**Background**

Schools, colleges and small workshops teach robotics with equipment that stands on an ordinary bench. They need a desktop six-axis collaborative arm with its own computer, for programming lessons and light pick-and-place work beside the student. We plan 4,000 a year.

**Goals**

- Reach 280 mm from the shoulder axis; payload 250 g, held with the arm stretched level.
- Base turn of at least ±150°, every other axis at least ±120°; joint speed at least 120°/s.
- Repeatability ±0.5 mm.
- Mass 860 g, without the user's plugs and leads.
- One switch on the arm cuts all drives, whatever else is plugged in.
- A blocked arm neither damages itself nor resets the computer.
- A technician can change any drive with hand tools.

**Constraints**

- Base footprint within 110 × 110 mm, without plugs. Dry indoor rooms.
- Supply: mains adapter, 12 V, 60 W, barrel plug 5.5 × 2.1 mm.
- Computer: Raspberry Pi 4 B, 85 × 56 mm, 5 V 3 A. Its ports, its memory card and a 2 × 20 I/O socket must be reachable with the arm closed.
- At the tool end: the course's LED controller, 24 × 24 × 14 mm, 5 V 0.5 A, with its ports free; and a three-pin socket for grippers that take 8.4 V, 1 A and serial data.
- Bench fixing: four M4 screws from below on 26 × 40 mm.
- Tool fixing: four M2.5 threads on a 27 mm circle.
- Base and tool face also take toy-brick pegs on an 8 mm grid: 4.85 mm holes, a 6.4 × 0.9 mm collar recess, and free room behind 7 mm.

## Design

**1. What each axis must hold**

The worst case is the arm stretched level with full payload. At the shoulder the payload alone asks 0.25 × 9.81 × 0.28 = 0.69 N m, and the links about as much again. The totals below are estimates.

| Axis | Asked, N m | Rated / peak, N m |
|---|---|---|
| J1 base | 0.4, to reach 160°/s in 0.25 s | 1.0 / 2.94 |
| J2 shoulder | 1.4 | 1.55 / 2.94 |
| J3 elbow | 0.75 | 1.0 / 2.94 |
| J4 wrist pitch | 0.3 | 0.45 / 1.4 |
| J5 swivel | 0.12 | 0.27 / 0.8 |
| J6 tool roll | 0.1, payload 40 mm off centre | 0.27 / 0.8 |

**2. A drive at every joint**

Motors in the base with belts would lighten the arm. Moving J3 to J6's servos down saves only about 0.24 N m at the shoulder, and needs four belt runs through turning joints. I put a bought serial bus servo at each joint, with gears, driver and 12-bit encoder inside.

J1 and J3 use a 45 × 25 × 35 mm type. At J2 its 1.0 N m falls short of 1.4, so a coreless servo of the same size goes there. Its current is limited to 2.5 A, which holds its peak to 2.94 N m. At 345:1, 160°/s means 9,200 rpm at the motor. Grippers need 8.4 V anyway, so J5 and J6 use 24 g micro servos on that voltage.

**3. Links that pass beside each other**

A fork would hold each axis at both ends, but its root would block the fold. Single-sided joints let the links pass. The upper arm lies 66.4 mm beside the column, the forearm comes back 69.4 mm, and the wrist goes out again. Stacked to one side, the tool would end 205 mm from the base axis instead of 66 mm.

The axes are 110.4, 96 and 73.18 mm apart: 279.6 mm from J2 to J6.

**4. Joints a hand can push together**

- **Bearings.** A thin ring bearing sits in each shell's mouth: 30 × 37 × 4 mm at J1 to J3, 25 × 32 × 4 mm at J4 to J6. Holding the payload, J1 carries about 1.45 N m of tilt, so it has two, 10 mm apart: 1.45 / 0.010 = 145 N each, and about 370 N when a blocked tool stalls J2. Outer rings are bonded on shoulders, so a warm shell cannot release them.
- **Couplings.** Glass-filled nylon (PA6-GF30): a ring on the servo's horn, a half cylinder, and a disc in the bearing. Countersunk screws take the torque at the horn: 2.94 / (4 × 0.007) = 105 N each at the large joints. Three wedge dogs pass it to the next link. One centre screw holds that link on the spline.
- **Stops.** Lugs at J1 to J5 meet a rib 2° past the range. J6 has none: no lead runs through it, but a gripper's own lead needs slack for its ±180°.

**5. Shells split along the widest line**

A closed tube with rounded elbows would trap its core, so each link is a body and a cover. The body carries servo, bearing and coupling socket; the cover carries no arm load. The seam follows the tube's widest line and swings toward the joints.

Thirteen shells an arm make 52,000 a year, which suits injection moulding better than printing. ABS with 2.4 mm walls also beats cast aluminium on mass: even at 1.2 mm, aluminium weighs 2.7 × 1.2 / (1.05 × 2.4) = 1.3 times as much.

The column is loaded hardest where its seam meets the floor. Two hidden braces, 1.4 mm thick and 25 mm high, bridge that corner.

**6. A base built round the computer**

The computer fits a round base of 89 mm if the shell gets a flat port panel in front and a shallow bulge behind. Three tiers follow: foot to 27 mm, tray to 51.5 mm, housing and neck to 109.5 mm.

The power board stands on 25 mm posts above the computer. The J1 servo hangs through a slot in it; a whole board at that height would raise the neck by at least 13 mm. A 30 mm fan below the tray blows up at the computer.

A 5 mm aluminium plate on the foot's floor takes the four M4 screws, so the floor is clamped between metal and bench.

**7. One lead through the turning joints**

An outside cable would snag beside students. The sleeved bus lead, up to 3.3 mm thick, is clamped in a fork beside each servo and passes a 10.4 × 7 mm gate that its servo plugs fit through. It winds round the coupling as the joint turns, enters the open side and leaves up the axis.

The 12 V lead runs to the forearm. A converter board there starts the 8.4 V wrist lead, in a four-pin plug that fits no 12 V socket.

**8. Sharing 60 W, and stopping**

Holding the payload level takes about 2.5 A. Firmware shares 3.5 A among the drives. The computer's 5 V × 3 A at 90 % efficiency draws 1.4 A, so the sum is 4.9 A of 5 A.

An electronic breaker opens the drive bus at 3.8 A and leaves the computer fed. It stays off below about 9 V, so a supply on the computer's USB-C port cannot run the drives. A diode on the contact board does the same for the LED controller's port.

**Making**

- Shells: ABS, moulded, with 0.7° to 1.2° draft on the skins. Bearing seats are bored afterwards, in line with the hole that centres the servo.
- Couplings: moulded, journals turned.
- Tool flange: 6061-T6, turned, drilled, tapped, anodised. The J1 bearing spacer is turned from tube.
- Mounting plate: laser-cut 6061-T6, tapped, powder-coated.
- Three FR4 boards: power, converter, contact.
- Bought: servos, horns, seven bearings, computer, fan, inlet, rocker, stop button with its lead, controller, connectors, screws.

**Assembly**

1. Fit inserts, fan, computer, posts and power board to the tray; plug in the leads.
2. Screw the J1 servo into the housing; bond in its bearings with the spacer between; snap in inlet and rocker.
3. Screw the housing to the tray from below, the mounting plate into the foot, and the foot to the tray.
4. Screw horn and coupling to the column, thread the lead, push the column home at its zero groove, drive the centre screw.
5. Fit the next servo and bearing; repeat to the head and flange.
6. Fit the converter and contact boards, close the covers, press in the controller, store the zeros.

For service, a ball-end key reaches the centre screws of J1 to J5 past the next servo; J6's is reached through the tool flange.

**Check against the brief**

| Target | Verdict |
|---|---|
| 4,000 a year | Not shown: moulding suits the number, but boring and assembly times and the cost must be worked out |
| Reach 280 mm | Met: tool-face centre at √(279.6² + 43.6²) = 283 mm from J2 |
| 250 g held level | Within the other ratings with the payload's centre at the tool face. Not shown for J2: an estimated 1.4 of 1.55 N m leaves only about 10 % spare, so the links must be weighed and the sum redone. Heating to be tested |
| Axis ranges | Met: J1 ±168° (asked ±150°), J2 ±140°, the rest ±150° or more (asked ±120°). J2 to J4 each need the other two straight for full range |
| 120°/s | 160°/s by catalogue; to be tested under load. If that is the unloaded speed, J2 falls to 160 × (1 − 1.4 / 4.9) = 114°/s at 1.4 N m and J3 to 160 × (1 − 0.75 / 2.94) = 119°/s at 0.75 N m, so both need faster servos |
| ±0.5 mm | To be tested. One encoder step at J2 is 360° / 4096, or 0.43 mm at 280 mm; J1 adds as much and J3 0.26 mm, before gear play. The joints' errors must be added up; if they exceed the target, J1 to J3 need finer encoders |
| 860 g | Missed: 352 + 146 + 144 + 117 + 64 + 120 = 943 g, or 933 g without the plugs. The stop button and its lead lie on the bench and are not counted. Question for the buyer: will 933 g do? If not, 73 g must come off the shells, and the column has little strength to give |
| Footprint | Met: 91 × 98.6 mm, within 110 × 110 mm |
| 12 V, 60 W | To be tested: a gripper and the LED controller draw (8.4 + 2.5) / (12 × 0.9) = 1.0 A more, which must come out of the drives' 3.5 A and leaves just the 2.5 A that holding the payload takes. The fan takes 0.12 A of the computer's 3 A, so the 5 V converter must give 3.12 A. All drives cannot peak together |
| Switch cuts drives | To be tested: the rocker cuts the 12 V supply, but the breaker's lock-out voltage must be checked on the first board |
| Blocked arm | Missed for the computer, which an overloaded adapter can reset; the arm's own strength is to be tested. The column is estimated at 37 MPa against a yield of 42 MPa; fatigue from repeated blocks must still be worked out. The firmware must cut a stalled motor's current before it overheats. Just before the breaker opens, 3.8 A and the computer's 1.4 A make 5.2 A, slightly over the adapter's 5 A. A breaker set to 5 − 1.4 = 3.6 A would sit just 0.1 A above the drives' share, less than electronic breakers usually scatter, and could drop a held payload. Question for the buyer: may the adapter give 6 A, with inlet, plug and fuse raised from 5 A to suit? If not, the drives' share must shrink, and the arm cannot hold its full payload level while a gripper draws its 1 A |
| Drive change | Met with hand tools; J1 also needs the base opened |
| Computer, controller and gripper ports | Met for plugs and card, through panel, side windows, card scoop and head windows; missed for the computer's camera and display ribbons, which need the base opened. Question for the buyer: do these two count as ports? If so, they need extensions to a slot in the tray |
| Bench, tool and peg fixings | Met for M4 on 26 × 40 mm, M2.5 on 27 mm and the tool face's pegs. Missed for the base's: their moulded holes taper from 4.95 to 4.8 mm, and must be cored smaller and reamed to 4.85 mm |
| Dry rooms | Met; the seams have no seals |
| Work beside the student | Not shown: J2's peak presses with 2.94 / 0.28 = 10.5 N at the tool, but harder near the joint. Pinching between links must be assessed before release |

Trade-offs, and what they leave open:

- There are no brakes, so the arm sinks when switched off. To spare a hand beneath, the power board must short the dead drive bus, so that the motors brake the fall; whether the servos' drivers pass that current has to be tested.
- The rocker lies within the arm's sweep, and a student should not have to reach under a moving arm. So a latching stop button, rated 10 A at 12 V DC, comes in the box on a 1 m lead that plugs in between adapter and inlet. It is screwed to the bench 600 mm from the base, about twice the tool's reach. Like the rocker, it cuts the computer too.
- The stop lugs at J1 to J3 are estimated to give way at 4.2 N m. That is above the drives' stall, but only 4.2 / 0.28 = 15 N from a hand at the stretched tool. A student can push that hard, so the lugs must be thickened.

Open points, not yet in the model that follows:

- Shorted bus, stronger stop lugs, reamed peg holes in the base, a 5 V converter for 3.12 A, and a larger adapter or a smaller share for the drives: no release without them.
- Mass and ribbon sockets: the buyer's answer must come before the moulds.

design.py (build123d, millimetres) builds the pieces and their assembly, and ends with product, the parts list, where each made piece names the folder of its shop programs. Its other words: bodies: what moves as one, the first standing still; joins: how the copies of a body hold; joints: a tree, each at 0 in the pose drawn; after: joints that move first; holds_by: the pair that keeps a setting, or hand, or load; cables: drawn only; order: each copy with the way it comes from, and how far; show: about six seconds of the product at work; stands: false if it is held, hung or bolted down; mounted: what a wall, door or bench holds; carries: the load of its use; yearly: how many are made in a year; spec: the ratings, loads, sizes and flows of such a product; drives: what moves each axis; tools: tool points with their payload. Part 1 of 3:

FILE: design.py
"""Desktop six-axis arm with a single-board computer in its base: 280 mm reach, 250 g payload."""

import functools
import math
from collections import namedtuple

from build123d import *


# ---- Axes
NECK_Z, SHOULDER_Z = 109.5, 174  # heights of the J1 seam and of J2
UPPER_ARM_L, FOREARM_L, WRIST_L, FLANGE_L = 110.4, 96, 73.18, 43.6
ANGLES = (88, 47, -81, 50.5, 87, 0)  # J1 to J6 as drawn, from the upright zero pose
RANGES = ((-168, 168), (-140, 140), (-150, 150), (-150, 150), (-155, 160), (-180, 180))
MARKS = (0, 0, 0, 0, 180, 0)  # where each joint's two zero grooves meet, in degrees from its x

# ---- Shells. A link's z runs along its output axis, its y along the link; its origin is where the two cross.
WALL = 2.4
DRAFT_ANGLE, SKIN_DRAFT_ANGLE = 0.7, 1.2  # barrels and tiers taper to leave the mould
DRAFT, SKIN_DRAFT = math.tan(math.radians(DRAFT_ANGLE)), math.tan(math.radians(SKIN_DRAFT_ANGLE))
JOINT_GAP, SEAM_GAP = 0.4, 0.15
LIP_H, LIP_AT, LIP_PLAY = 1.5, 1.25, 0.15  # the body's lip under the cover: height, depth under the skin, play
CROOK, RUN_OUT = 3, 8  # radius inside an elbow; a skin is lofted this far past its ends, then cut square
SEAM_SWING = (-7, 5, 3, 15)  # along the link: the seam's S from the tube's middle to the barrel
LATE_SWING = (2, 10, 7, 15)  # where the tube is wider than the barrel, the seam keeps to the widest line for longer
RIBS_AT, RIB_T, RIB_H = (0.41, 0.62), 1.2, 10  # as shares of a link's length
BRACE_X, BRACE_T, BRACE_H, BRACE_REACH = 18.4, 1.4, 25, 10  # the column's two braces reach this far past its seam
MARK_W, MARK_L, MARK_DEEP = 1, 4, 0.4  # zero grooves
# barrel diameter; the tube's depth and width; the mouth's z; where the bend starts on barrel and tube; its fullness; its seam
Elbow = namedtuple("Elbow", "barrel depth width mouth lead run full swing", defaults=[SEAM_SWING])
COLUMN_TOP = Elbow(49.4, 48.5, 49.4, 36, 16, 16, 0.74)
UPPER_ARM_LOW = Elbow(49.2, 46, 49.5, 30, 16, 16, 0.70)
UPPER_ARM_TOP = Elbow(45.6, 45, 48.5, 36, 15, 16, 0.76, LATE_SWING)
FOREARM_LOW = Elbow(45.5, 43, 45.5, 33, 16, 16, 0.66)
FOREARM_TOP = Elbow(39.9, 40, 43.5, 34, 14, 13, 0.76, LATE_SWING)
WRIST_TOP = Elbow(39.9, 38.5, 39.9, 34, 15, 13, 0.74)
HEAD_TOP = Elbow(39.6, 38.5, 38.5, 32, 12, 0, 0)
HEAD_BACK, HEAD_EDGE, WRIST_FOOT = 32, 0.8, 35

# ---- Joints. A joint's z runs along its axis from the servo's face; the servo's tail lies toward -y.
STACK, BEARING_W = 19, 4  # servo face to the shell's mouth
PAIR = 10  # J1 stands in two bearings this far apart, which take the arm's tilting moment off its servo
SEAT_Z, SEAT_PLAY, LEAD_IN = STACK - BEARING_W, 0.1, 0.6  # an outer ring is bonded on its shoulder, so a warm shell can't let go of it
JOURNAL_GRIP, FLANGE_PLAY, JOURNAL_LEAD = 0.01, 0.01, 0.7  # a hand pushes a journal into its bearing, and that leads the horn onto the spline
COLLAR_PLAY = 0.1  # the centre screw doesn't preload the bearing; a push on the link closes this gap
SPACER_BORE, SPACER_PLAY = 34, 0.05
TOWER_D, TOWER_H, TOWER_PLAY, TOWER_WEB = 11, 1.4, 0.03, 1.3  # the boss round a servo's shaft centres it in a hole that is bored with the seat
CHEEK_T, CHEEK_H, CHEEK_PLAY = 1.3, 3, 0.03  # two cheeks fit the servo's tail and take its torque
HORN_Z, HORN_T, PILOT_H, SPLINE_TOP = 1.7, 4, 0.8, 5.1
SPLINE_TEETH, SPLINE_DEEP, SPLINE_PLAY, EDGE = 25, 0.25, 0.01, 0.3
RING_Z, RING_T, DISC_Z = HORN_Z + HORN_T, 2.5, 14.5
COLLAR_W, COLLAR_T, CUP_WALL, CUP_FLOOR, GUIDE_H, GUIDE_PLAY, COUPLING_WALL = 1.3, 2, 1.4, 2, 2.4, 0.15, 1.9
# The torque goes from horn to coupling through the cones of four countersunk screws, and from coupling to link through wedge dogs.
DOG_W, DOG_TAPER, DOG_TURNS, WEDGE_GRIP = 4.4, 0.18, (90, 180, 270), 0.04
SHAFT_D, SHAFT_IN, SHAFT_TAPPED, TAPPED_DEEP = 8, 6, 7, 6  # a servo's output shaft; the holes in its face
GATE, GATE_DRAFT = (10.4, 7), 0.05  # the bus lead's way past the servo, wide and high enough for its plugs
NOSE_R, LEAD_EDGE = 1.1, 0.7  # the coupling's edges that the lead lies against
FORK_T, FORK_L, FORK_H, FORK_Z, FORK_PINCH = 1.3, 10, 10.5, -7, 0.2  # a slotted rib clamps the lead against the servo's flank
# Hard stops at J1 to J5: a rib in the link's socket meets a lug on the mouth before it, this many degrees past the range.
STOP_PAST, STOP_RIB, STOP_PLAY = 2, 2.6, 0.25
Size = namedtuple("Size", "spline centre pilot horn horn_pcd horn_screw journal seat cup_low cup_top floor link_pcd stack stop_h stop_t")
LARGE = Size(5.9, 3, 9, 20, 14, 2.5, 30, 37, 31.8, 34.4, 6.8, 25.4, STACK, 6, 1.3)  # bearing 6706
SMALL = Size(4.9, 2.5, 7, 15, 10.5, 2, 25, 32, 26.4, 29.2, 5.6, 20.4, STACK, 3, 1.3)  # bearing 6705
PAIRED = LARGE._replace(stack=STACK + PAIR, stop_h=3, stop_t=2.6)  # J1's lug is short, and so twice as thick
Button = namedtuple("Button", "length head high key")
CENTRE_SCREW = {3: Button(6, 5.7, 1.65, 2), 2.5: Button(5, 4.7, 1.4, 1.5)}  # they clamp the horn's web on the shaft's end
HORN_SCREW_L, HORN_SCREW_HEAD = 6, {2.5: (4.7, 1.5), 2: (3.8, 1.2)}  # ISO 7046, across and high: they lie flush, under the lead
Servo = namedtuple("Servo", "length width height nose round edge holes seat socket fork")
BIG_SERVO = Servo(45.2, 24.7, 29, 10.1, 6, 2, tuple((x, y) for y in (-8.3, -29) for x in (-10.25, 10.25)), 0, (-20, -14), -22)
MID_SERVO = Servo(34, 20, 23, 9.5, 2.5, 1.5, tuple((x, y) for y in (7.3, -7.3) for x in (-8, 8)), 0, (-14, -16), -19)
MICRO_SERVO = Servo(23, 13, 24, 6.2, 3.5, 1, tuple((x, y) for y in (8.8, -19.4) for x in (-4.2, 4.2)), -3.5, (-2, -17.5), -13)
EAR_T, EAR_R = 1.8, 2.3
SIZES = (PAIRED, LARGE, LARGE, SMALL, SMALL, SMALL)  # J1 to J6
SERVOS = (BIG_SERVO, BIG_SERVO, BIG_SERVO, MID_SERVO, MICRO_SERVO, MICRO_SERVO)
PLUG_SIDES = (-1, 1, 1, -1, 1, 1)  # the flank at which each servo is plugged
LAST = len(SIZES) - 1

# ---- Screws: clearance, pilot, counterbore and boss for the 2 mm thread-forming screws
CLEAR, PILOT, SINK, BOSS = 2.3, 1.6, 4.4, 4.8
SINK_WALL, SINK_FLOOR, SPIGOT = 1.2, 1.5, 1.2
COVER_SCREW_IN, COVER_BOSS_TOP, COVER_BOSS_LOW = 6.1, 8, 11  # in from the barrel's skin; z of the bosses' ends
NECK_SCREW_UP, LUG_Z, LUG_W = 3.4, -15.2, 5.2  # the screw in the foot of the wrist's and the head's cover
# Two ribs in these covers' crowns end in tongues behind the body's lip, so that a pull can't tip a cover about its one screw
CROWN_TURNS, CROWN_RIB_R, CROWN_RIB_T, CROWN_TONGUE, CROWN_DRAFT = (62, 118), 15, 1.1, 1.5, 0.01
HOOK_W, HOOK_T, HOOK_Z, HOOK_L, HOOK_PLAY, BARB = 6, 1, -11, 3.4, 0.2, 0.8  # the column cover's snap hook
CLEARANCE, COUNTERSINK = {2: 2.4, 2.5: 2.9, 3: 3.4, 4: 4.5}, 6.72
THREAD_PITCH = {2: 0.4, 2.5: 0.45, 3: 0.5, 4: 0.7}
TAP_DRILL = {d: round(d - pitch, 2) for d, pitch in THREAD_PITCH.items()}

# ---- Base
BASE_D, FOOT_D, BASE_WALL = 89, 91, 2.4
FOOT_H, FOOT_EDGE, TRAY_TOP = 27, 0.6, 51.5
SHOULDER_EDGE_Z, NECK_ROOT_Z, SHOULDER_R, NECK_R = 95.8, 103.8, 11, 3
PANEL_Y, PANEL_W, PANEL_TOP, PANEL_R, PANEL_T, PANEL_EDGE, PANEL_BLEND = -47.5, 64.5, 92, 7, 2, 1.2, 1.5
REAR_Y, REAR_TOP = 45.6, 76  # room for the computer's rear corners
INLET_AT, INLET_FACE, INLET_CUT = (-17, 78.4), (15.2, 13), (13.2, 11)
ROCKER_AT, ROCKER_FACE, ROCKER_CUT, ROCKER_RIM, ROCKER_TILT = (17, 78.4), (15, 10.5), (13.7, 8.5), 1.5, 11
ROCKER_KEY, ROCKER_DEEP, ROCKER_TABS = (10.8, 6.6), 10.5, [(0, 0), (5, 0)]
INLET_DEEP, INLET_TABS, TAB_L, BARB_AT, PANEL_BARB = 11, [(-3, 0), (3, 0)], 5, 2.5, 0.5
BARREL, SUPPLY_PLUG_L = (5.5, 2.1, 8), 38.4  # barrel plug 5.5 x 2.1
IO_SLOT = (51.6, 5.4)
LAP_T, LAP_PLAY = 0.9, 0.2  # tongues under the housing's rim
HOUSING_SCREWS, BASE_BOSS = [(-32.2, -21.6), (32.2, -21.6), (35, 17)], 4.4  # tray to housing
FOOT_SCREWS = [(side * x, y) for x, y in ((35, -13), (29.5, 22.5), (12, 35)) for side in (-1, 1)]
FLOOR_T, TRAY_BOSS_TOP = 3, 34
BAY_W, BAY_BACK, TONGUE_Y = 57, -32.5, -53
VISOR_W, VISOR_Y, VISOR_LOW, VISOR_R = 58.4, -46.5, 17, 5
PLATE_W, PLATE_Y, PLATE_T, PLATE_R, PLATE_WINDOW = 38, (-51, 27), 5, 3, (14, 24)
PLATE_SCREWS, PLATE_SCREW_L = [(-13, -29), (13, -29)], 8
MOUNT_HOLES = [(x, y) for x in (-13, 13) for y in (-20, 20)]  # M4
PEG_D, PEG_GRID, PEG_DEEP = 4.85, 8, 7  # construction-toy pegs on their 8 mm grid; a peg's bead snaps out behind that depth
PEG_SINK, PEG_SINK_DEEP = 6.4, 0.9  # for a peg's collar
BASE_PEGS = [(x * PEG_GRID, y * PEG_GRID) for x in (-3, 3) for y in (-1, 1)]
INSERT_D, INSERT_L = 3.5, 4  # the hole that a heat-set M2.5 insert asks for; its knurl, 0.4 larger, melts into the wall
CARD_SLOT, CARD_TOP = 18, 42  # a finger and thumb reach the memory card
FAN_PILOT, FAN_BOSS, FAN_LEAD_HOLE = 2.3, 6, (35, 3)
VENT_X, VENT_W, VENT_LOW = (-24, -18, -12, 12, 18, 24), 2.4, 38
FAN_AT, FAN_S, FAN_T, FAN_PITCH, FAN_BORE, FAN_HUB = (0, 8), 30, 10, 24, 27.6, 16
FAN_SCREWS = [(FAN_AT[0] + x * FAN_PITCH / 2, FAN_AT[1] + y * FAN_PITCH / 2) for x in (-1, 1) for y in (-1, 1)]

# ---- Computer (Raspberry Pi 4 B: 85 x 56, holes 58 x 49) and boards
PI_W, PI_L, PI_T, PI_REAR, PI_Z, PI_HOLE_D = 56, 85, 1.5, 40, 35.7, 2.7
PROCESSOR_AT = (4.5, PI_REAR - 29.25)
PI_TOP = PI_Z + PI_T
PI_HOLES = [(x, PI_REAR - y) for x, y in ((-24.5, 61.5), (24.5, 61.5), (24.5, 3.5), (-24.5, 3.5))]
PORT_Y, PORT_PLAY = PANEL_Y + 0.2, 0.5
USB_X, USB_SIZE, USB_MOUTHS, USB_LIPS = (-19, -1), (13.4, 17.3, 16), (3.8, 12.3), 14.5
USB_MOUTH, USB_TONGUE, USB_IN = (12.5, 5.1), (11, 1.9), 9
NETWORK_X, NETWORK_SIZE = 17.75, (15.9, 21.3, 13.6)
NETWORK_LAMPS, NETWORK_LAMP = (-5.4, 5.4), (3, 2, 1.6)
SIDE_X = -PI_W / 2 - 1.2
USB_C_Y, VIDEO_Y, AUDIO_Y = PI_REAR - 11.2, (PI_REAR - 26, PI_REAR - 39.5), PI_REAR - 54
SIDE_WINDOWS = [(USB_C_Y, 12.8), (sum(VIDEO_Y) / 2, 26.5), (AUDIO_Y, 8.5)]  # each passes its plugs' bodies
SIDE_LOW, SIDE_H = 34.6, 9.4
USB_C_SIZE, VIDEO_SIZE, VIDEO_IN, VIDEO_PLUG_L = (9, 3.2), (6.6, 3), 5, 28
PITCH, HEADER_AT, HEADER_BAR = 2.54, (24.5, PI_REAR - 32.5), 2.5
PIN, PIN_L, PIN_TAIL, PIN_HOLE = 0.64, 6, 1.2, 1
POST_L, POST_STUD, BOARD_T, BOARD_R = 25, 6, 1.6, 1.5
BOARD_Z = PI_TOP + POST_L
BOARD_TOP = BOARD_Z + BOARD_T
IO_Z, IO_FRONT, IO_DEEP = BOARD_TOP + PITCH, -44.9, 8.5
IO_ROWS = (IO_FRONT + 10.03, IO_FRONT + 12.57)
BOARD_OUTLINE = [(-28, -44), (28, -44), (28, PI_REAR), (13.5, PI_REAR), (13.5, -11.5), (-13.5, -11.5), (-13.5, 31), (-28, 31),
                 (-28, 12), (-38, 12), (-38, -14), (-28, -14)]
Plug = namedtuple("Plug", "pins pitch width depth hole")
BUS, FAN_LEAD, POWER = Plug(3, 2.5, 8.6, 3.8, 0.95), Plug(2, 2.5, 6.1, 3.8, 1), Plug(2, 3.96, 7.8, 6, 1.7)
ARM = POWER._replace(pins=3, width=POWER.width + POWER.pitch)
WRIST_BUS = BUS._replace(pins=4, width=BUS.width + BUS.pitch)  # its fourth way is empty: the 8.4 V lead fits no 12 V socket
PLUG_IN, PLUG_OUT, SOCKET_H, PLUG_GRIP = 5, 1.5, 6, 0.02
POWER_AT, BUS_AT, FAN_SOCKET_AT, ARM_AT = (-21, -9), (3, -16.5), (12, -17), (-33, -6.5)  # sockets on the power board
# The converter board in the forearm makes the wrist's 8.4 V
CONVERTER_SIZE, CONVERTER_Y, CONVERTER_Z = (20, 40), -50, 8.4
CONVERTER_SCREWS, CONVERTER_IN, CONVERTER_OUT = [(0, -15), (6.5, 9.5)], (6, -13.5), (-6, -13.2)

# ---- Wires and cords
POWER_WIRE, FAN_WIRE, SUPPLY_CORD, VIDEO_CORD = 1.6, 1, 3.5, 4.2
# The bus leads: three ETFE wires of 0.05 strands, in a braided sleeve where they move
Lead = namedtuple("Lead", "wire sleeve bend")
ARM_LEAD, WRIST_LEAD, DROP = Lead(1.3, 3.3, 6), Lead(1.1, 2.9, 5), Lead(1.1, None, 4)  # 20, 22 and 22 AWG
LEADS = (ARM_LEAD, ARM_LEAD, ARM_LEAD, WRIST_LEAD, WRIST_LEAD, WRIST_LEAD)
LEAD_Z = (RING_Z + RING_T + DISC_Z) / 2  # where a lead enters its coupling
LEAD_WRAP = 95  # degrees round a cup: 15 more than it needs at J1's stops

# ---- Head
LED_BOX, LED_H, LED_R, LED_WINDOW, LED_PITCH, LED_SIZE, LED_PROUD, WINDOW_T = 24, 14, 3, 20, 4, 1.7, 0.5, 1.4
CONTACT_Z = -HEAD_BACK - LED_PROUD + LED_H + HEADER_BAR  # the contact board
CONTACT_D, CONTACT_SCREWS, CONTACT_SOCKET_AT, CONTACT_SOCKET_TURN = 33.6, [(-14.3, -1.5), (14.3, -1.5)], (-11.2, 7), 238
CONTACT_ROWS = {5: (-7.62, 0), 4: (7.62, -1.27)}  # pins in a row: its middle
CONTACT_COLLAR, CONTACT_NOTCH = 1.8, 5  # the notches pass the cover's ribs
CONTACT_NOTCHES = [(CONTACT_D / 2 * math.cos(math.radians(turn)), CONTACT_D / 2 * math.sin(math.radians(turn))) for turn in CROWN_TURNS]
# The ports in the head's crown: the gripper's bus socket, and the controller's USB-C and 4-pin I/O socket
TOOL_SOCKET_AT, TOOL_SOCKET_Y, TOOL_SOCKET_H = (0, 9.3), (-1.5, 6.7), BUS.depth + 1.6
CONTROLLER_PORTS = [(6.4, USB_C_SIZE), (10.9, (10, 4.6))]  # (depth behind the face, mouth)
HEAD_WINDOWS = [(CONTACT_Z + BOARD_T + TOOL_SOCKET_H / 2, (11, 6)), (-HEAD_BACK + 8, (13, 10.8))]  # (z, size)
FLANGE_D, FLANGE_EDGE, FLANGE_BORE, FLANGE_STEM = 38, 1.5, 15, 19
RELIEF_D, RELIEF_W = 29.6, 2  # a groove behind the flange's face: room for the pegs' beads and the taps
FLANGE_TOP = STACK + FLANGE_L - HEAD_TOP.mouth
FLANGE_PEGS = [(x * PEG_GRID, y * PEG_GRID) for x in (-1, 1) for y in (-1, 1)]
TOOL_PCD, TOOL_THREAD = 27, 2.5  # four M2.5

# A link: its top elbow, its low elbow (none if it stands on a foot), its length, the joint whose servo it holds (0 is J1),
# the sizes of the joints at its ends, and where it sits on the turning side of the joint before it.
Link = namedtuple("Link", "top low length joint inlet outlet x_dir z_dir")
COLUMN = Link(COLUMN_TOP, None, SHOULDER_Z - NECK_Z - JOINT_GAP, 1, *SIZES[0:2], (0, -1, 0), (-1, 0, 0))
UPPER_ARM = Link(UPPER_ARM_TOP, UPPER_ARM_LOW, UPPER_ARM_L, 2, *SIZES[1:3], (-1, 0, 0), (0, 0, -1))
FOREARM = Link(FOREARM_TOP, FOREARM_LOW, FOREARM_L, 3, *SIZES[2:4], (-1, 0, 0), (0, 0, -1))
WRIST = Link(WRIST_TOP, None, WRIST_FOOT, 4, *SIZES[3:5], (-1, 0, 0), (0, 1, 0))
HEAD = Link(HEAD_TOP, None, WRIST_L - WRIST_TOP.mouth - JOINT_GAP, 5, *SIZES[4:6], (0, 1, 0), (1, 0, 0))
LINKS = (COLUMN, UPPER_ARM, FOREARM, WRIST, HEAD)
BASE_JOINT = Pos(0, 0, NECK_Z - PAIRED.stack) * Rot(0, 0, 180)
CONVERTER_FRAME = Pos(0, CONVERTER_Y, CONVERTER_Z) * Rot(0, 180, 0)  # in the forearm; its parts face the cover
CENTRE, FAR, CUT = [(0, 0)], 200, Mode.SUBTRACT
UP = (Align.CENTER, Align.CENTER, Align.MIN)
ABOVE, BELOW, LEFT, FRONT = (0, 0, 1), (0, 0, -1), (-1, 0, 0), (0, -1, 0)


# ---------------------------------------------------------------- Features that many pieces share

def around(pcd, start=0, count=4):
    turns = [math.radians(start + 360 * k / count) for k in range(count)]
    return [(pcd / 2 * math.cos(t), pcd / 2 * math.sin(t)) for t in turns]


def grid(at, columns, rows):
    return [(at[0] + (i - (columns - 1) / 2) * PITCH, at[1] + (j - (rows - 1) / 2) * PITCH) for i in range(columns) for j in range(rows)]


def rounds(places, d, start, end, mode=Mode.ADD, draft=0):
    """Bosses or holes along z, d across at start; with draft they widen toward end."""
    length = abs(end - start)
    with Locations(*[Location((x, y, start), (0 if end > start else 180, 0, 0)) for x, y in places]):
        if draft:
            Cone(d / 2, d / 2 + draft * length, length, align=UP, mode=mode)
        else:
            Cylinder(d / 2, length, align=UP, mode=mode)


def blocks(places, size, start, end, mode=Mode.ADD, draft=0):
    """Ribs or pockets along z, of that size at start; with draft they widen toward end."""
    if not draft:
        with Locations(*[(x, y, (start + end) / 2) for x, y in places]):
            Box(*size, abs(end - start), mode=mode)
        return
    for x, y in places:
        ends = []
        for z, more in ((start, 0), (end, 2 * draft * abs(end - start))):
            with BuildSketch(Plane((x, y, z))) as outline:
                Rectangle(size[0] + more, size[1] + more)
            ends.append(outline.sketch.face())
        loft(ends, ruled=True, mode=mode)


def turned(profile, mode=Mode.ADD, start=0, arc=360):
    """A profile of (radius, z), revolved about z."""
    with BuildSketch(Plane.XZ.rotated((0, 0, start))) as section:
        with BuildLine():
            Polyline(*profile, close=True)
        make_face()
    revolve(section.sketch, Axis.Z, arc, mode=mode)


def prism(plane, outline, half, mode=Mode.ADD):
    """An outline on a plane, extruded to both sides."""
    with BuildSketch(plane) as section:
        with BuildLine():
            Polyline(*outline, close=True)
        make_face()
    extrude(section.sketch, amount=half, both=True, mode=mode)


# ---------------------------------------------------------------- The links' skins

def bezier(start, tip, end, full, t):
    a, b = start + (tip - start) * full, end + (tip - end) * full
    return start * (1 - t) ** 3 + a * 3 * t * (1 - t) ** 2 + b * 3 * t * t * (1 - t) + end * t ** 3


def ease(t):
    return t * t * (3 - 2 * t)


def elbow_rows(elbow, wall):
    """Rows from the mouth round the bend: (point inside the bend, point outside it, half width, where it is widest)."""
    radius = lambda z: elbow.barrel / 2 - wall - SKIN_DRAFT * z
    h, crook, mouth, rows = elbow.depth / 2 - wall, CROOK + wall, elbow.mouth + RUN_OUT, []
    for t in (k / 7 for k in range(7, 0, -1)):
        near, far = h + crook + (mouth - h - crook) * t ** 1.3, elbow.lead + (mouth - elbow.lead) * t
        rows.append((Vector(0, -radius(near), near), Vector(0, radius(far), far), radius((near + far) / 2), 0.5))
    for t in (k / 12 for k in range(13)):
        inner = bezier(Vector(0, -radius(h + crook), h + crook), Vector(0, -radius(h), h), Vector(0, -radius(h) - crook, h), 0.6, t)
        outer = bezier(Vector(0, radius(elbow.lead), elbow.lead), Vector(0, radius(-h / 2), -h), Vector(0, -elbow.run, -h), elbow.full, t)
        widest = (abs(1 - outer.Y / inner.Y) ** 14 + abs(1 - outer.Z / inner.Z) ** 14) ** (-1 / 14)  # it follows the two axes
        rows.append((inner, outer, radius((inner + (outer - inner) * widest).Z) + (elbow.width - elbow.barrel) / 2 * ease(t), widest))
    return rows


def tube_rows(a, b, steps, pace):
    spots = [k / steps for k in range(1, steps)]
    return [(a[0] + (b[0] - a[0]) * pace(t), a[1] + (b[1] - a[1]) * t, a[2] + (b[2] - a[2]) * ease(t), 0.5) for t in spots]


def half_section(inner, outer, half, widest):
    middle, turns = inner + (outer - inner) * widest, [math.pi * k / 12 for k in range(13)]
    points = [middle + ((inner if t < math.pi / 2 else outer) - middle) * abs(math.cos(t)) + Vector(half * math.sin(t), 0, 0) for t in turns]
    across = Vector(half * turns[1], 0, 0)
    return Wire([Edge.make_spline(points, [across, -across], parameters=list(range(13)), scale=False)])


def head_skin(wall, cover):
    """Two tubes in a T; the barrel narrows away from the seam."""
    top, r = HEAD.top, HEAD.top.barrel / 2 - wall
    with BuildPart() as tee:
        if cover:
            rounds(CENTRE, 2 * (r + DRAFT * (top.mouth - top.lead)), top.mouth, wall - HEAD_BACK, draft=-DRAFT)
        else:
            rounds(CENTRE, 2 * (r + DRAFT * HEAD_BACK), -HEAD_BACK, top.mouth + bool(wall), draft=-DRAFT)
        with Locations(Rot(90, 0, 0)):
            Cylinder(top.depth / 2 - wall, HEAD.length + bool(wall), align=UP)
        crook = [e for e in tee.edges(Select.NEW) if e.geom_type == GeomType.BSPLINE]
        if not wall:
            fillet(crook, CROOK)
            fillet(tee.edges().group_by(Axis.Z)[0], HEAD_EDGE)
    return tee.part


@functools.cache
def skin(link, wall=0, cover=False):
    """The link's outer body; with a wall, the room inside it, which runs out through its open ends."""
    if link is HEAD:
        return head_skin(wall, cover)
    rows = elbow_rows(link.top, wall)
    if link.low:
        flip = lambda p: Vector(0, -link.length - p.Y, p.Z)
        low = [(flip(inner), flip(outer), *rest) for inner, outer, *rest in reversed(elbow_rows(link.low, wall))]
        rows += tube_rows(rows[-1], low[0], 10, lambda t: 0.15 * t + 0.85 * ease(t)) + low
    else:
        r, y = link.top.depth / 2 - wall, -link.length - RUN_OUT
        foot = (Vector(0, y, r), Vector(0, y, -r), r, 0.5)
        rows += tube_rows(rows[-1], foot, round((link.length - link.top.run) / 5) + 3, lambda t: t ** 1.5) + [foot]
    sections = [half_section(*row) for row in rows]
    right = Shell.make_loft(sections).face()
    ends = [Face(Wire([*s.edges(), *s.mirror(Plane.YZ).edges()])) for s in (sections[0], sections[-1])]
    past = bool(wall)
    with BuildPart() as tube:
        add(Solid(Shell([right, right.mirror(Plane.YZ), *ends])).fix())
        blocks(CENTRE, (FAR, link.top.barrel), link.top.mouth + past, FAR, CUT)
        if link.low:
            blocks([(0, -link.length)], (FAR, link.low.barrel), link.low.mouth + past, FAR, CUT)
        else:
            blocks([(0, -link.length - past - RUN_OUT)], (FAR, 2 * RUN_OUT), -FAR, FAR, CUT)
    return tube.part


def floor_y(link, z):
    """The top of the floor in a link's foot, which falls toward the cover for draft."""
    return -link.length + link.inlet.floor + WALL + DRAFT * z


def under_floor(link):
    with BuildPart() as below:
        prism(Plane.YZ, [(floor_y(link, z), z) for z in (-FAR, FAR)] + [(-FAR, FAR), (-FAR, -FAR)], FAR)
    return below.part


def body_side(link, shift=0, band=True):
    """All that lies on the body's side of the seam, with the seam moved toward the cover by shift."""
    swing = lambda elbow: list(zip(elbow.swing, (-shift, -shift, elbow.lead - shift, elbow.lead - shift)))
    top = swing(link.top)
    with BuildPart() as side:
        with BuildSketch(Plane.YZ):
            with BuildLine():
                Bezier(*top)
                back = [top[3], (FAR, top[3][1]), (FAR, FAR), (-FAR, FAR)]
                if link.low:
                    low = [(-link.length - y, z) for y, z in swing(link.low)]
                    Bezier(*low)
                    Line(low[0], top[0])
                    Polyline(*back, (-FAR, low[3][1]), low[3])
                elif band:  # the body keeps a whole ring at its foot
                    foot = [(floor_y(link, z) + min(shift, SEAM_GAP), z) for z in (-FAR, -shift)]
                    FilletPolyline(*foot, top[0], radius=WALL)
                    Polyline(*back, (-FAR, -FAR), foot[0])
                else:
                    Polyline(*back, (-FAR, -shift), top[0])
            make_face()
        extrude(amount=FAR, both=True)
    return side.part


def outlet_frame(link):
    return Pos(0, 0, link.top.mouth - link.outlet.stack)


def seated(link):
    """The link's place on the turning side of the joint that carries it."""
    y, z = (link.length, link.low.mouth) if link.low else (0, link.length)
    return Location(Plane((0, y, link.inlet.stack + JOINT_GAP + z), link.x_dir, link.z_dir))


def inlet_frame(link):
    return seated(link).inverse()


def mouth_r(elbow):
    return elbow.barrel / 2 - (DRAFT if elbow is HEAD_TOP else SKIN_DRAFT) * elbow.mouth


def inlet_r(link):
    return mouth_r(link.low) if link.low else link.top.depth / 2


def coupling_top(size):
    return size.stack + JOINT_GAP + size.floor


def cover_bosses(link):
    """(place, z of the boss's end, the elbow) for each screw that goes in along a joint's axis."""
    if link in (WRIST, HEAD):
        return []
    top = [((0, link.top.barrel / 2 - COVER_SCREW_IN), COVER_BOSS_TOP, link.top)]
    return top + ([((0, -link.length - link.low.barrel / 2 + COVER_SCREW_IN), COVER_BOSS_LOW, link.low)] if link.low else [])


def cross_ribs(link, side):
    """Takes two ribs across a long link's tube out of its room; side: 1 in the body, -1 in the cover."""
    if link.low:
        for y in (-link.length * share for share in RIBS_AT):
            tip, root = side * (link.top.depth / 2 - RIB_H), side * link.top.depth
            half = RIB_T / 2 + DRAFT * abs(root - tip)
            prism(Plane.YZ, [(y - RIB_T / 2, tip), (y + RIB_T / 2, tip), (y + half, root), (y - half, root)], link.top.width, CUT)


def neck_screw_y(link):
    return floor_y(link, 0) + NECK_SCREW_UP


# ---------------------------------------------------------------- A joint's seat in its two shells

def fork_sides(k):
    """The flanks at which a lead is clamped; at J4 the arm lead ends and the wrist lead starts."""
    return {1: LEADS[k], -1: ARM_LEAD} if SERVOS[k] is MID_SERVO else {1: LEADS[k]}


@functools.cache
def servo_mount(k):
    """What a shell keeps round a servo: the cup that holds the bearing, the servo's bosses and cheeks, and the lead's fork."""
    size, servo = SIZES[k], SERVOS[k]
    foot, web, flank = SEAT_Z - WALL, size.stack - BEARING_W - WALL, servo.width / 2
    low, top, tube = size.cup_low / 2 + CUP_WALL - 0.2, size.cup_top / 2 + CUP_WALL - 0.2, size.seat / 2 + 2
    deep_seat = [(tube, foot), (tube + DRAFT * PAIR, web)] if size is PAIRED else []
    tail, front = servo.nose - 0.9 * servo.length, -0.2 * servo.length  # the cheeks run into the cup
    with BuildPart() as ribs:
        cheeks = [(side * (flank + CHEEK_PLAY + CHEEK_T / 2), (tail + front) / 2) for side in (-1, 1)]
        blocks(cheeks, (CHEEK_T, front - tail), -CHEEK_H, web + 1, draft=CHEEK_PLAY / CHEEK_H)
        for side, lead in fork_sides(k).items():
            jaw = flank + lead.sleeve - FORK_PINCH
            blocks([(side * (flank + 0.7 + FORK_L / 2), servo.fork)], (FORK_L, FORK_T), -FORK_H, web + 1, draft=CHEEK_PLAY / CHEEK_H)
            slot = [(0, -FORK_H), (jaw + 0.6, -FORK_H), (jaw + 0.05, 1 - FORK_H), (jaw, -CHEEK_H), (0, -CHEEK_H)]
            prism(Plane.XZ.offset(-servo.fork), [(side * x, z) for x, z in slot], FORK_T, CUT)
        lead_in = [(flank + 0.6, -CHEEK_H - 0.2), (flank - 0.2, 1.2 - CHEEK_H)]
        prism(Plane.XZ, lead_in + [(-x, z) for x, z in reversed(lead_in)], servo.length, CUT)
    with BuildPart() as mount:
        turned([(0, 0), (low, 0), (top, foot), *deep_seat, (size.seat, web), (size.seat, size.stack + 2), (0, size.stack + 2)])
        if servo is BIG_SERVO:
            rounds(servo.holes[2:], SINK + 2 * SINK_WALL, 0, size.stack, draft=DRAFT)
        if servo is MICRO_SERVO:
            rounds(servo.holes[2:], BOSS, servo.seat, size.stack, draft=DRAFT)
        add(ribs.part)
    return mount.part


def lead_gate(k):
    """Through the cup's floor and the foot of its wall."""
    near, far = max(SERVOS[k].width / 2 - 0.5, SIZES[k].horn / 2 + 1.2), SIZES[k].cup_top / 2 + CUP_WALL
    with BuildPart() as gate:
        blocks([((near + far) / 2, 0)], (far - near, GATE[0]), GATE[1], -1, draft=GATE_DRAFT)
    return gate.part


def cup_profile(size):
    """The cup's inside as (radius, z), from the floor's thin middle to the bearing's shoulder."""
    horn = size.horn / 2 + 0.6
    return [(horn, TOWER_WEB), (horn, CUP_FLOOR), (size.cup_low / 2, CUP_FLOOR), (size.cup_top / 2, SEAT_Z)]


def stop_radii(size):
    """The stop lug's inside and outside."""
    inner = (size.seat + SEAT_PLAY) / 2 + EDGE + 0.05
    return inner, inner + size.stop_t


def stop_arc(k):
    """Where the stop lug starts and how far it runs, in degrees."""
    low, high = RANGES[k]
    free = STOP_PAST + math.degrees(math.asin(STOP_RIB / 2 / stop_radii(SIZES[k])[0]))
    return MARKS[k] + high + free, 360 - (high - low) - 2 * free


def stop_lug(k):
    (inner, outer), mouth, high = stop_radii(SIZES[k]), SIZES[k].stack, SIZES[k].stop_h
    with BuildPart() as lug:
        turned([(inner, mouth - 1), (outer, mouth - 1), (outer - 0.1, mouth + high - EDGE), (outer - EDGE, mouth + high),
                (inner + 0.1, mouth + high)], Mode.ADD, *stop_arc(k))
    return lug.part


def zero_groove(k, r, start, end):
    with BuildPart() as groove:
        blocks([(r, 0)], (2 * MARK_DEEP, MARK_W), start, end)
    return Rot(0, 0, MARKS[k]) * groove.part


@functools.cache
def servo_bore(k, r):
    """The cup's inside with its bearing seat, the ways for horn and lead, and the servo's screw holes."""
    size, servo = SIZES[k], SERVOS[k]
    seat, mouth, core = (size.seat + SEAT_PLAY) / 2, size.stack, size.stack - BEARING_W
    with BuildPart() as bore:
        turned([(0, 0), (TOWER_D / 2, 0), (TOWER_D / 2, TOWER_WEB), *cup_profile(size), (seat, SEAT_Z),
                (seat, mouth - LEAD_IN), (seat + EDGE, mouth), (seat + EDGE, mouth + 1), (0, mouth + 1)])
        if k != LAST:
            add(lead_gate(k))
        if r - seat > 2 * WALL:  # a wide barrel is cored round the seat, but not under J1's stop
            start, arc = stop_arc(k) if size is PAIRED else (0, 0)
            turned([(seat + 1.9, core), (r - 2.1, core), (r - 2, mouth + 1), (seat + 1.8, mouth + 1)], Mode.ADD, start + 1.1 * arc, 360 - 1.2 * arc)
        if servo is MICRO_SERVO:
            rounds(servo.holes, PILOT + 0.1, servo.seat, SINK_FLOOR, draft=-DRAFT)
        else:
            rounds(servo.holes, CLEAR, -1, CUP_FLOOR + 1)
        if servo is BIG_SERVO:
            rounds(servo.holes[2:], SINK, SINK_FLOOR, mouth, draft=DRAFT)
        add(zero_groove(k, r, mouth - MARK_L, mouth + 1))
    return bore.part


def dogs(size, width, high):
    """Wedges across the coupling's rim, that wide at the link's floor."""
    top, tip = coupling_top(size), width / 2 - DOG_TAPER * high
    with BuildPart() as wedge:
        prism(Plane.YZ.offset(size.journal / 2 - 0.8), [(-width / 2, top), (-tip, top - high), (tip, top - high), (width / 2, top)], 1.6)
    return [Rot(0, 0, turn) * wedge.part for turn in DOG_TURNS]


def socket_r(link):
    """The mouth of a link's socket clears the stop lug."""
    return max(inlet_r(link) - WALL + 0.2, stop_radii(link.inlet)[1] + STOP_PLAY)


def coupling_socket(link):
    """The hollow in a link's inlet: the stop's rib, a guide ring and dogs for the coupling, and holes for its screws and the lead."""
    size, r, wide = link.inlet, inlet_r(link), socket_r(link)
    top, guide, mouth, clear = coupling_top(size), size.journal / 2 + GUIDE_PLAY, size.stack + JOINT_GAP, size.stack + size.stop_h + STOP_PLAY
    with BuildPart() as rib:
        inner = stop_radii(size)[0]
        blocks([((inner + r) / 2, 0)], (r - inner, STOP_RIB), mouth - 1, top, draft=DRAFT)
    with BuildPart() as socket:
        turned([(0, mouth - 1), (wide + 0.12, mouth - 1), (wide, clear), (r - WALL + 0.05, clear + 0.5), (r - WALL, top), (guide + 1.2, top),
                (guide + 1.1, top - GUIDE_H), (guide + 0.3, top - GUIDE_H), (guide, top - GUIDE_H + 0.3), (guide, top), (0, top)])
        add(dogs(size, DOG_W + WEDGE_GRIP, GUIDE_H), mode=CUT)
        add(Rot(0, 0, MARKS[link.joint - 1]) * rib.part, mode=CUT)
        rounds(CENTRE, size.horn - 0.4, top - 1, top + WALL + 0.3)
        rounds(around(size.link_pcd, 45), CLEAR, top - 1, top + WALL + 0.3)
    return socket.part


def zero_mark(link):
    """The groove on a link's inlet that meets the groove on the shell before it."""
    return inlet_frame(link) * zero_groove(link.joint - 1, inlet_r(link), link.inlet.stack, link.inlet.stack + JOINT_GAP + MARK_L)


def lug_outline(link, low, more=0):
    with BuildSketch(Plane.XY.offset(-link.inlet.horn / 2)) as outline:
        with Locations((0, neck_screw_y(link))):
            Circle(LUG_W / 2 + more)
            Rectangle(LUG_W + 2 * more, neck_screw_y(link) - low, align=(Align.CENTER, Align.MAX))
    return outline.sketch


def keyhole(link):
    """The slot in a floor through which the steel behind the cover screw's lug is drawn."""
    low, end = -link.length - 1, link.top.depth / 2 - WALL + 0.5
    with BuildPart() as slot:
        extrude(lug_outline(link, low, 0.1), amount=link.inlet.horn / 2 + end)
        prism(Plane.YZ, [(low, end - 0.05), (0, end - 0.05 + DRAFT * low), (0, FAR), (low, FAR)], LUG_W, CUT)
    return slot.part


def lip(link):
    with BuildPart() as rim:
        add(skin(link, LIP_AT))
        add(body_side(link, LIP_H, band=False), mode=Mode.INTERSECT)
        blocks(CENTRE, (FAR, 2 * FAR), link.top.lead + 4, FAR, CUT)
        if not link.low:
            blocks([(0, -link.length)], (FAR, 2 * link.inlet.floor + WALL), -FAR, FAR, CUT)
    return rim.part


def link_body(link, board_screws=()):
    """The half shell that carries a servo at one end and sits on a coupling at the other."""
    with BuildPart() as room:
        add(skin(link, WALL))
        add(outlet_frame(link) * servo_mount(link.joint), mode=CUT)
        if link.low:
            blocks([(0, -link.length)], (FAR, link.low.barrel + 20), link.low.mouth - link.inlet.floor - WALL, FAR, CUT)
        else:
            add(under_floor(link), mode=CUT)
        for (x, y), end, elbow in cover_bosses(link):  # each boss is tied to the wall
            rounds([(x, y)], BOSS, end, elbow.mouth, CUT, DRAFT)
            blocks([(x, y + math.copysign(3, y))], (1.6, 6), elbow.lead + 0.5, elbow.mouth, CUT, DRAFT)
        cross_ribs(link, 1)
        if board_screws:
            rounds(board_screws, BOSS, CONVERTER_Z, link.top.depth, CUT, DRAFT)
    with BuildPart() as body:
        add(skin(link))
        add(body_side(link), mode=Mode.INTERSECT)
        add(lip(link))
        add(room.part, mode=CUT)
        if SERVOS[link.joint] is MICRO_SERVO:  # the bosses at the servo's nose stand out past the seam
            face = link.top.mouth - STACK
            rounds(MICRO_SERVO.holes[:2], BOSS, face + MICRO_SERVO.seat, face + 1, draft=DRAFT)
        for place, end, elbow in cover_bosses(link):
            rounds([place], BOSS, end, elbow.lead, draft=DRAFT)
            rounds([place], PILOT + 0.1, end, end + 8, CUT, -DRAFT)
        if board_screws:
            rounds(board_screws, PILOT + 0.1, CONVERTER_Z, CONVERTER_Z + 8, CUT, -DRAFT)
        add(outlet_frame(link) * servo_bore(link.joint, mouth_r(link.top)), mode=CUT)
        if link.joint != LAST:
            add(outlet_frame(link) * stop_lug(link.joint))
        add(inlet_frame(link) * coupling_socket(link), mode=CUT)
        add(zero_mark(link), mode=CUT)
    return body.part


def crown_ribs(link):
    """They run from the cover's back to past its rim."""
    wall = link.top.barrel / 2
    with BuildPart() as rib:
        blocks([((CROWN_RIB_R + wall) / 2, 0)], (wall - CROWN_RIB_R, CROWN_RIB_T), link.top.lead + CROWN_TONGUE, -link.top.mouth, draft=CROWN_DRAFT)
    return [Rot(0, 0, turn) * rib.part for turn in CROWN_TURNS]


def crown_tongues(link):
    """The ribs' ends, which lie inside the body's wall and have a lead-in."""
    root, tip = link.top.lead - LIP_H - SEAM_GAP, link.top.lead + CROWN_TONGUE
    r = link.top.barrel / 2 - WALL - (DRAFT if link is HEAD else SKIN_DRAFT) * root - LIP_PLAY
    with BuildPart() as tongues:
        add(crown_ribs(link))
        turned([(0, root), (r, root), (r - 0.05, tip - 1), (r - 0.6, tip), (0, tip)], Mode.INTERSECT)
    return tongues.part


def link_cover(link):
    """The outer half shell, rebated over the body's lip, with a deep sunk hole for each screw."""
    sunk = SINK + 2 * SINK_WALL
    with BuildPart() as room:
        add(skin(link, WALL, True))
        for place, end, elbow in cover_bosses(link):  # a collar centres the cover on the body's boss
            rounds([place], sunk + 0.4, end + SPIGOT, -FAR / 4, CUT, DRAFT)
            rounds([place], BOSS + 0.3, end, end + SPIGOT, draft=0.1)
        if not cover_bosses(link):
            rounds([(0, neck_screw_y(link))], sunk + 1, LUG_Z, -link.top.depth, CUT, DRAFT)
            add(crown_ribs(link), mode=CUT)
        cross_ribs(link, -1)
    with BuildPart() as cover:
        add(skin(link, 0, True))
        add(room.part, mode=CUT)
        add(body_side(link, SEAM_GAP), mode=CUT)
        add(skin(link, LIP_AT - LIP_PLAY, True) & body_side(link, LIP_H + SEAM_GAP, band=False), mode=CUT)
        if not cover_bosses(link):
            add(crown_tongues(link))
        seats = [(place, end) for place, end, _ in cover_bosses(link)] or [((0, neck_screw_y(link)), LUG_Z)]
        for place, end in seats:
            rounds([place], CLEAR, end + 0.1, end - 2 * SINK_FLOOR, CUT)
            rounds([place], SINK, end - SINK_FLOOR, -link.top.depth, CUT, DRAFT)
    return cover.part


# ---------------------------------------------------------------- Shells of the arm

def column_braces():
    """They run from the wall down to the floor under the cover, and take the load off the corners where the seam meets the floor."""
    floor = floor_y(COLUMN, 0)
    with BuildPart() as braces:
        blocks([(side * BRACE_X, floor + BRACE_H / 2) for side in (-1, 1)], (BRACE_T, BRACE_H + BRACE_T), -BRACE_REACH, COLUMN.top.depth / 2, draft=DRAFT)
        slope = [(floor + EDGE, -BRACE_REACH), (floor + BRACE_H, BRACE_REACH), (floor + BRACE_H + EDGE, COLUMN.top.depth / 2)]
        prism(Plane.YZ, [*slope, (0, COLUMN.top.depth / 2), (0, -BRACE_REACH)], FAR, CUT)
        add(skin(COLUMN, LIP_AT), mode=Mode.INTERSECT)
    return braces.part


def make_column_body():
    with BuildPart() as body:
        add(link_body(COLUMN))
        add(column_braces())
        blocks([(0, floor_y(COLUMN, HOOK_Z) - WALL / 2)], (HOOK_W + 0.6, WALL + 0.6), HOOK_Z, HOOK_Z + HOOK_L, CUT)  # the hook's catch
    return body.part


def make_column_cover():
    """Its hook snaps into the floor; with the screw out, the cover swings open at the top and the hook lifts free."""
    root, ledge, tip = 0.8 - COLUMN.top.depth / 2, HOOK_Z + HOOK_PLAY, HOOK_Z + HOOK_L - HOOK_PLAY
    floor = floor_y(COLUMN, HOOK_Z)
    under = lambda z: (floor + SEAM_GAP + DRAFT * (ledge - z), z)
    top = floor + SEAM_GAP + HOOK_T
    with BuildPart() as cover:
        add(link_cover(COLUMN))
        prism(Plane.YZ, [under(root - 2), under(ledge), (floor - 1, ledge), (floor - 1, root - 2)], HOOK_W / 2 + 0.5, CUT)  # the mould's way to the barb
        prism(Plane.YZ, [under(root), under(ledge), (floor - BARB, ledge), (floor - BARB, ledge + 0.5), (floor + 0.3, tip),
                         (top, tip), (top + 0.35, root)], HOOK_W / 2)  # snap hook
    return cover.part


def make_upper_arm_body():
    return link_body(UPPER_ARM)


def make_upper_arm_cover():
    return link_cover(UPPER_ARM)


def make_forearm_body():
    return link_body(FOREARM, [tuple((CONVERTER_FRAME * Pos(x, y)).position)[:2] for x, y in CONVERTER_SCREWS])


def make_forearm_cover():
    return link_cover(FOREARM)


def lugged_body(link):
    """A body with a lug on its floor for the cover's screw."""
    with BuildPart() as body:
        add(link_body(link))
        add(keyhole(link), mode=CUT)
        extrude(lug_outline(link, floor_y(link, 0) - 1), amount=LUG_Z + link.inlet.horn / 2, taper=DRAFT_ANGLE)
        rounds([(0, neck_screw_y(link))], PILOT + 0.1, LUG_Z, LUG_Z + 6, CUT, -DRAFT)
    return body.part


def make_wrist_body():
    return lugged_body(WRIST)


def make_wrist_cover():
    return link_cover(WRIST)


def make_head_body():
    return lugged_body(HEAD)


def head_windows():
    """They open toward +y, the head's crown."""
    with BuildPart() as windows:
        for z, size in HEAD_WINDOWS:
            wall = math.sqrt((HEAD.top.barrel / 2 - WALL - 0.5) ** 2 - (size[0] / 2) ** 2)
            blocks([(0, -z)], size, wall, HEAD.top.barrel / 2 + 3, draft=DRAFT)
    return Rot(-90, 0, 0) * windows.part


def make_head_cover():
    inside = WALL - HEAD_BACK
    with BuildPart() as cover:
        add(link_cover(HEAD))
        rounds(CONTACT_SCREWS, BOSS - 0.8, CONTACT_Z, inside - 0.5, draft=DRAFT)  # the contact board's bosses
        blocks([(math.copysign(16.7, x), y) for x, y in CONTACT_SCREWS], (2.6, 2.2), CONTACT_Z - 0.5, inside - 0.5, draft=DRAFT)
        rounds(CONTACT_SCREWS, PILOT + 0.1, CONTACT_Z, CONTACT_Z - 8, CUT, -DRAFT)
        with BuildSketch(Plane.XY.offset(-HEAD_BACK)):  # window for the 24 x 24 controller
            RectangleRounded(LED_BOX + 0.5, LED_BOX + 0.5, LED_R + 0.25)
        extrude(amount=WALL, mode=CUT)
        add(head_windows(), mode=CUT)
    return cover.part


# ---------------------------------------------------------------- Couplings, spacer and flange

def centre_hole(size):
    """It passes the centre screw's head."""
    return CENTRE_SCREW[size.centre].head + 0.4


def coupling_bore(size):
    """The cone inside a coupling, as (radius, z) at the ring and at the disc."""
    return (size.horn / 2 + 0.2, RING_Z + RING_T), (size.horn / 2 + 0.35, DISC_Z + WALL)


def open_side(size):
    """What is cut from a coupling's cylinder; it leaves round noses and broken edges for the lead to lie against."""
    ring, disc = coupling_bore(size)
    middle = (ring[0] + disc[0] + COUPLING_WALL) / 2
    with BuildPart() as gap:
        turned([(ring[0], RING_Z), (size.seat, RING_Z), (size.seat, DISC_Z), (disc[0] + LEAD_EDGE, DISC_Z), (disc[0] - 0.2, DISC_Z + LEAD_EDGE + 0.2),
                (0, DISC_Z + LEAD_EDGE + 0.2), (0, ring[1] + 0.1), (ring[0] - EDGE - 0.1, ring[1] + 0.1), (ring[0], ring[1] - EDGE)], Mode.ADD, -90, 180)
        rounds([(-0.2, side * middle) for side in (-1, 1)], 2 * NOSE_R, RING_Z, DISC_Z + 1, CUT, DRAFT)
    return gap.part

def coupling(size):
    """A ring on the horn, a half cylinder whose open side lets the lead in, and a disc that runs in the bearing."""
    ring, disc = coupling_bore(size)
    journal, top, under, collar = (size.journal + JOURNAL_GRIP) / 2, coupling_top(size), size.stack + COLLAR_PLAY, size.stack + COLLAR_T
    hollow, (head, high), shank = journal - COUPLING_WALL + 0.15, HORN_SCREW_HEAD[size.horn_screw], size.horn_screw + 0.2
    sink = head + 0.1
    cone = ring[1] - high + (sink - size.horn_screw) / 2  # the countersink starts under the head's straight rim
    with BuildPart() as part:
        turned([(0, RING_Z), (ring[0] + COUPLING_WALL, RING_Z), (disc[0] + COUPLING_WALL, DISC_Z), (journal - 0.4, DISC_Z),
                (journal, DISC_Z + JOURNAL_LEAD), (journal, under), (journal + COLLAR_W, under), (journal + COLLAR_W, collar),
                (journal, collar), (journal - 0.1, top), (hollow, top), (hollow - DRAFT * (top - disc[1]), disc[1]), disc, ring, (0, ring[1])])
        add(open_side(size), mode=CUT)
        rounds(around(size.link_pcd, 45), BOSS - 0.7, top, disc[1], draft=DRAFT)
        add(dogs(size, DOG_W, GUIDE_H + 0.3), mode=CUT)
        rounds(around(size.link_pcd, 45), PILOT + 0.1, top, top - 7, CUT, -DRAFT)
        rounds(CENTRE, size.pilot + 0.1, RING_Z, RING_Z + PILOT_H + 0.1, CUT)
        rounds(CENTRE, centre_hole(size), RING_Z, ring[1], CUT)
        rounds(around(size.horn_pcd), shank, RING_Z, ring[1], CUT)
        rounds(around(size.horn_pcd), sink, ring[1], cone, CUT)
        rounds(around(size.horn_pcd), sink, cone, cone - (sink - shank) / 2, CUT, -1)
    return part.part


def make_base_coupling():
    return coupling(PAIRED)


def make_large_coupling():
    return coupling(LARGE)


def make_small_coupling():
    return coupling(SMALL)


def spacer_profile():
    """The outside of the ring between J1's outer rings, as (radius, z)."""
    r, high = (PAIRED.seat - SPACER_PLAY) / 2, PAIR - BEARING_W
    return [(r - EDGE, high), (r, high - EDGE), (r, EDGE), (r - EDGE, 0)]


def make_bearing_spacer():
    with BuildPart() as spacer:
        turned([(SPACER_BORE / 2, 0), (SPACER_BORE / 2, PAIR - BEARING_W), *spacer_profile()])
    return spacer.part


def flange_profile():
    """The flange's outside as (radius, z), from the horn's end to the tool face."""
    stem, journal, rim = FLANGE_STEM / 2, (SMALL.journal - FLANGE_PLAY) / 2, FLANGE_D / 2
    under, back = STACK + COLLAR_PLAY, STACK + JOINT_GAP
    return [(stem - EDGE, RING_Z), (stem, RING_Z + EDGE), (stem, DISC_Z), (journal - 0.4, DISC_Z), (journal, DISC_Z + JOURNAL_LEAD), (journal, under),
            (journal + COLLAR_W, under), (journal + COLLAR_W, back), (rim - EDGE, back), (rim, back + EDGE),
            (rim, FLANGE_TOP - FLANGE_EDGE), (rim - FLANGE_EDGE, FLANGE_TOP)]


def make_tool_flange():
    bore, floor, behind = FLANGE_BORE / 2, RING_Z + RING_T, FLANGE_TOP - PEG_DEEP
    with BuildPart() as flange:
        turned([(0, RING_Z), *flange_profile(), (bore + EDGE, FLANGE_TOP), (bore, FLANGE_TOP - EDGE), (bore, floor), (0, floor)])
        rounds(CENTRE, RELIEF_D, behind, behind - RELIEF_W, CUT)
        rounds(CENTRE, SMALL.pilot + 0.1, RING_Z, RING_Z + PILOT_H + 0.1, CUT)
        rounds(CENTRE, centre_hole(SMALL), RING_Z, floor, CUT)
        rounds(around(SMALL.horn_pcd), CLEARANCE[SMALL.horn_screw], RING_Z, floor, CUT)
        rounds(FLANGE_PEGS, PEG_D, FLANGE_TOP, behind, CUT)
        rounds(FLANGE_PEGS, PEG_SINK, FLANGE_TOP, FLANGE_TOP - PEG_SINK_DEEP, CUT)
        rounds(around(TOOL_PCD), TOOL_THREAD, FLANGE_TOP, behind, CUT)
        add(zero_groove(LAST, FLANGE_D / 2, STACK, STACK + JOINT_GAP + MARK_L), mode=CUT)
    return flange.part


# ---------------------------------------------------------------- Base

def panel_outline(top, wall):
    """The port panel seen from the front: its sides lean in, its top corners are round."""
    half, low = PANEL_W / 2 - wall, TRAY_TOP - bool(wall)
    lean = DRAFT * (top - low)
    with BuildSketch(Plane.XZ) as outline:
        Polygon((-half, low), (half, low), (half - lean, top - wall), (lean - half, top - wall), align=None)
        fillet(outline.vertices().group_by(Axis.Y)[-1], PANEL_R - wall)
    return outline.sketch


def housing_skin(wall=0, panel=0):
    """A dome with a neck, and a flat bay before and behind it; with a wall and a panel, the room inside."""
    r, neck, low, drop = BASE_D / 2 - wall, COLUMN.top.depth / 2 - wall, TRAY_TOP - bool(wall), 0.7 * wall
    edge, root = (r - DRAFT * (SHOULDER_EDGE_Z - low), SHOULDER_EDGE_Z - drop), (neck + 0.1, NECK_ROOT_Z - drop)
    with BuildPart() as skin_:
        extrude(panel_outline(PANEL_TOP, wall), amount=-PANEL_Y - panel)
        extrude(panel_outline(REAR_TOP, wall), amount=wall - REAR_Y)
        prism(Plane.YZ, [(REAR_Y - wall, low), (REAR_Y - wall - DRAFT * FAR, low + FAR), (FAR, low + FAR), (FAR, low)], FAR, CUT)
        if wall:
            prism(Plane.YZ, [(PANEL_Y + panel, low), (PANEL_Y + panel + DRAFT * FAR, low + FAR), (-FAR, low + FAR), (-FAR, low)], FAR, CUT)
        else:
            ends = skin_.faces().sort_by(Axis.Y)
            fillet([e for face in (ends[0], ends[-1]) for e in face.edges() if e.center().Z > low + 1], PANEL_EDGE)
        with BuildSketch(Plane.XZ) as dome:
            Polygon((0, low), (r, low), edge, root, (neck, NECK_Z + bool(wall)), (0, NECK_Z + bool(wall)), align=None)
            fillet(dome.vertices().sort_by_distance(edge)[0], SHOULDER_R - wall)
            fillet(dome.vertices().sort_by_distance(root)[0], NECK_R + wall)
        revolve(dome.sketch, Axis.Z)
        if not wall:
            fillet([e for e in skin_.edges(Select.NEW) if e.center().Z > low + 1 and e.center().Y < -PANEL_W / 3], PANEL_BLEND)
    return skin_.part


def panel_openings():
    """Inlet, rocker and I/O slot, and the tops of the USB sockets."""
    with BuildPart() as openings:
        with BuildSketch(Plane.XZ.offset(-PANEL_Y + 1)):
            for at, size in ((INLET_AT, INLET_CUT), (ROCKER_AT, ROCKER_CUT), ((0, IO_Z), IO_SLOT)):
                with Locations(at):
                    Rectangle(*size)
            with Locations(*[(x, TRAY_TOP) for x in USB_X]):
                Rectangle(USB_LIPS + PORT_PLAY + 0.4, 2 * (PI_TOP + USB_SIZE[2] + PORT_PLAY / 2 - TRAY_TOP))
        extrude(amount=-PANEL_T - 2)
    return openings.part


def tie(place, start, end, width, mode=Mode.ADD):
    """A rib from a boss to the round wall of the base."""
    r, turn = math.hypot(*place), math.degrees(math.atan2(place[1], place[0]))
    reach = BASE_D / 2 - 1.5
    with BuildPart() as rib:
        blocks([((r + reach) / 2, 0)], (reach - r, width), start, end, draft=DRAFT)
    add(Rot(0, 0, turn) * rib.part, mode=mode)


def side_lips(inner, outer):
    """Two arcs of the round wall, at which the housing centres on the tray."""
    with BuildPart() as arcs:
        turned([(inner, TRAY_TOP - 1), (outer, TRAY_TOP - 1), (outer, TRAY_TOP + LIP_H - 0.3), (outer - 0.2, TRAY_TOP + LIP_H), (inner, TRAY_TOP + LIP_H)])
        blocks([(0, -FAR / 2 - 17), (0, FAR / 2 + 13)], (FAR, FAR), 0, FAR, CUT)
    return arcs.part


def laps(play=0):
    """Tongues that back the tray's posts between the ports and between the vents; with play, their rebates."""
    front = (USB_X[0], NETWORK_X - NETWORK_SIZE[0] / 2 - PORT_PLAY, PANEL_Y + PANEL_T + DRAFT - LAP_T / 2)
    rear = (VENT_X[0] - VENT_W, VENT_X[-1] + VENT_W, REAR_Y - BASE_WALL - DRAFT + LAP_T / 2)
    with BuildPart() as tongues:
        for left, right, y in (front, rear):
            blocks([((left + right) / 2, y)], (right - left + 4 * play, LAP_T + 2 * play), TRAY_TOP, TRAY_TOP - LIP_H - play)
    return tongues.part
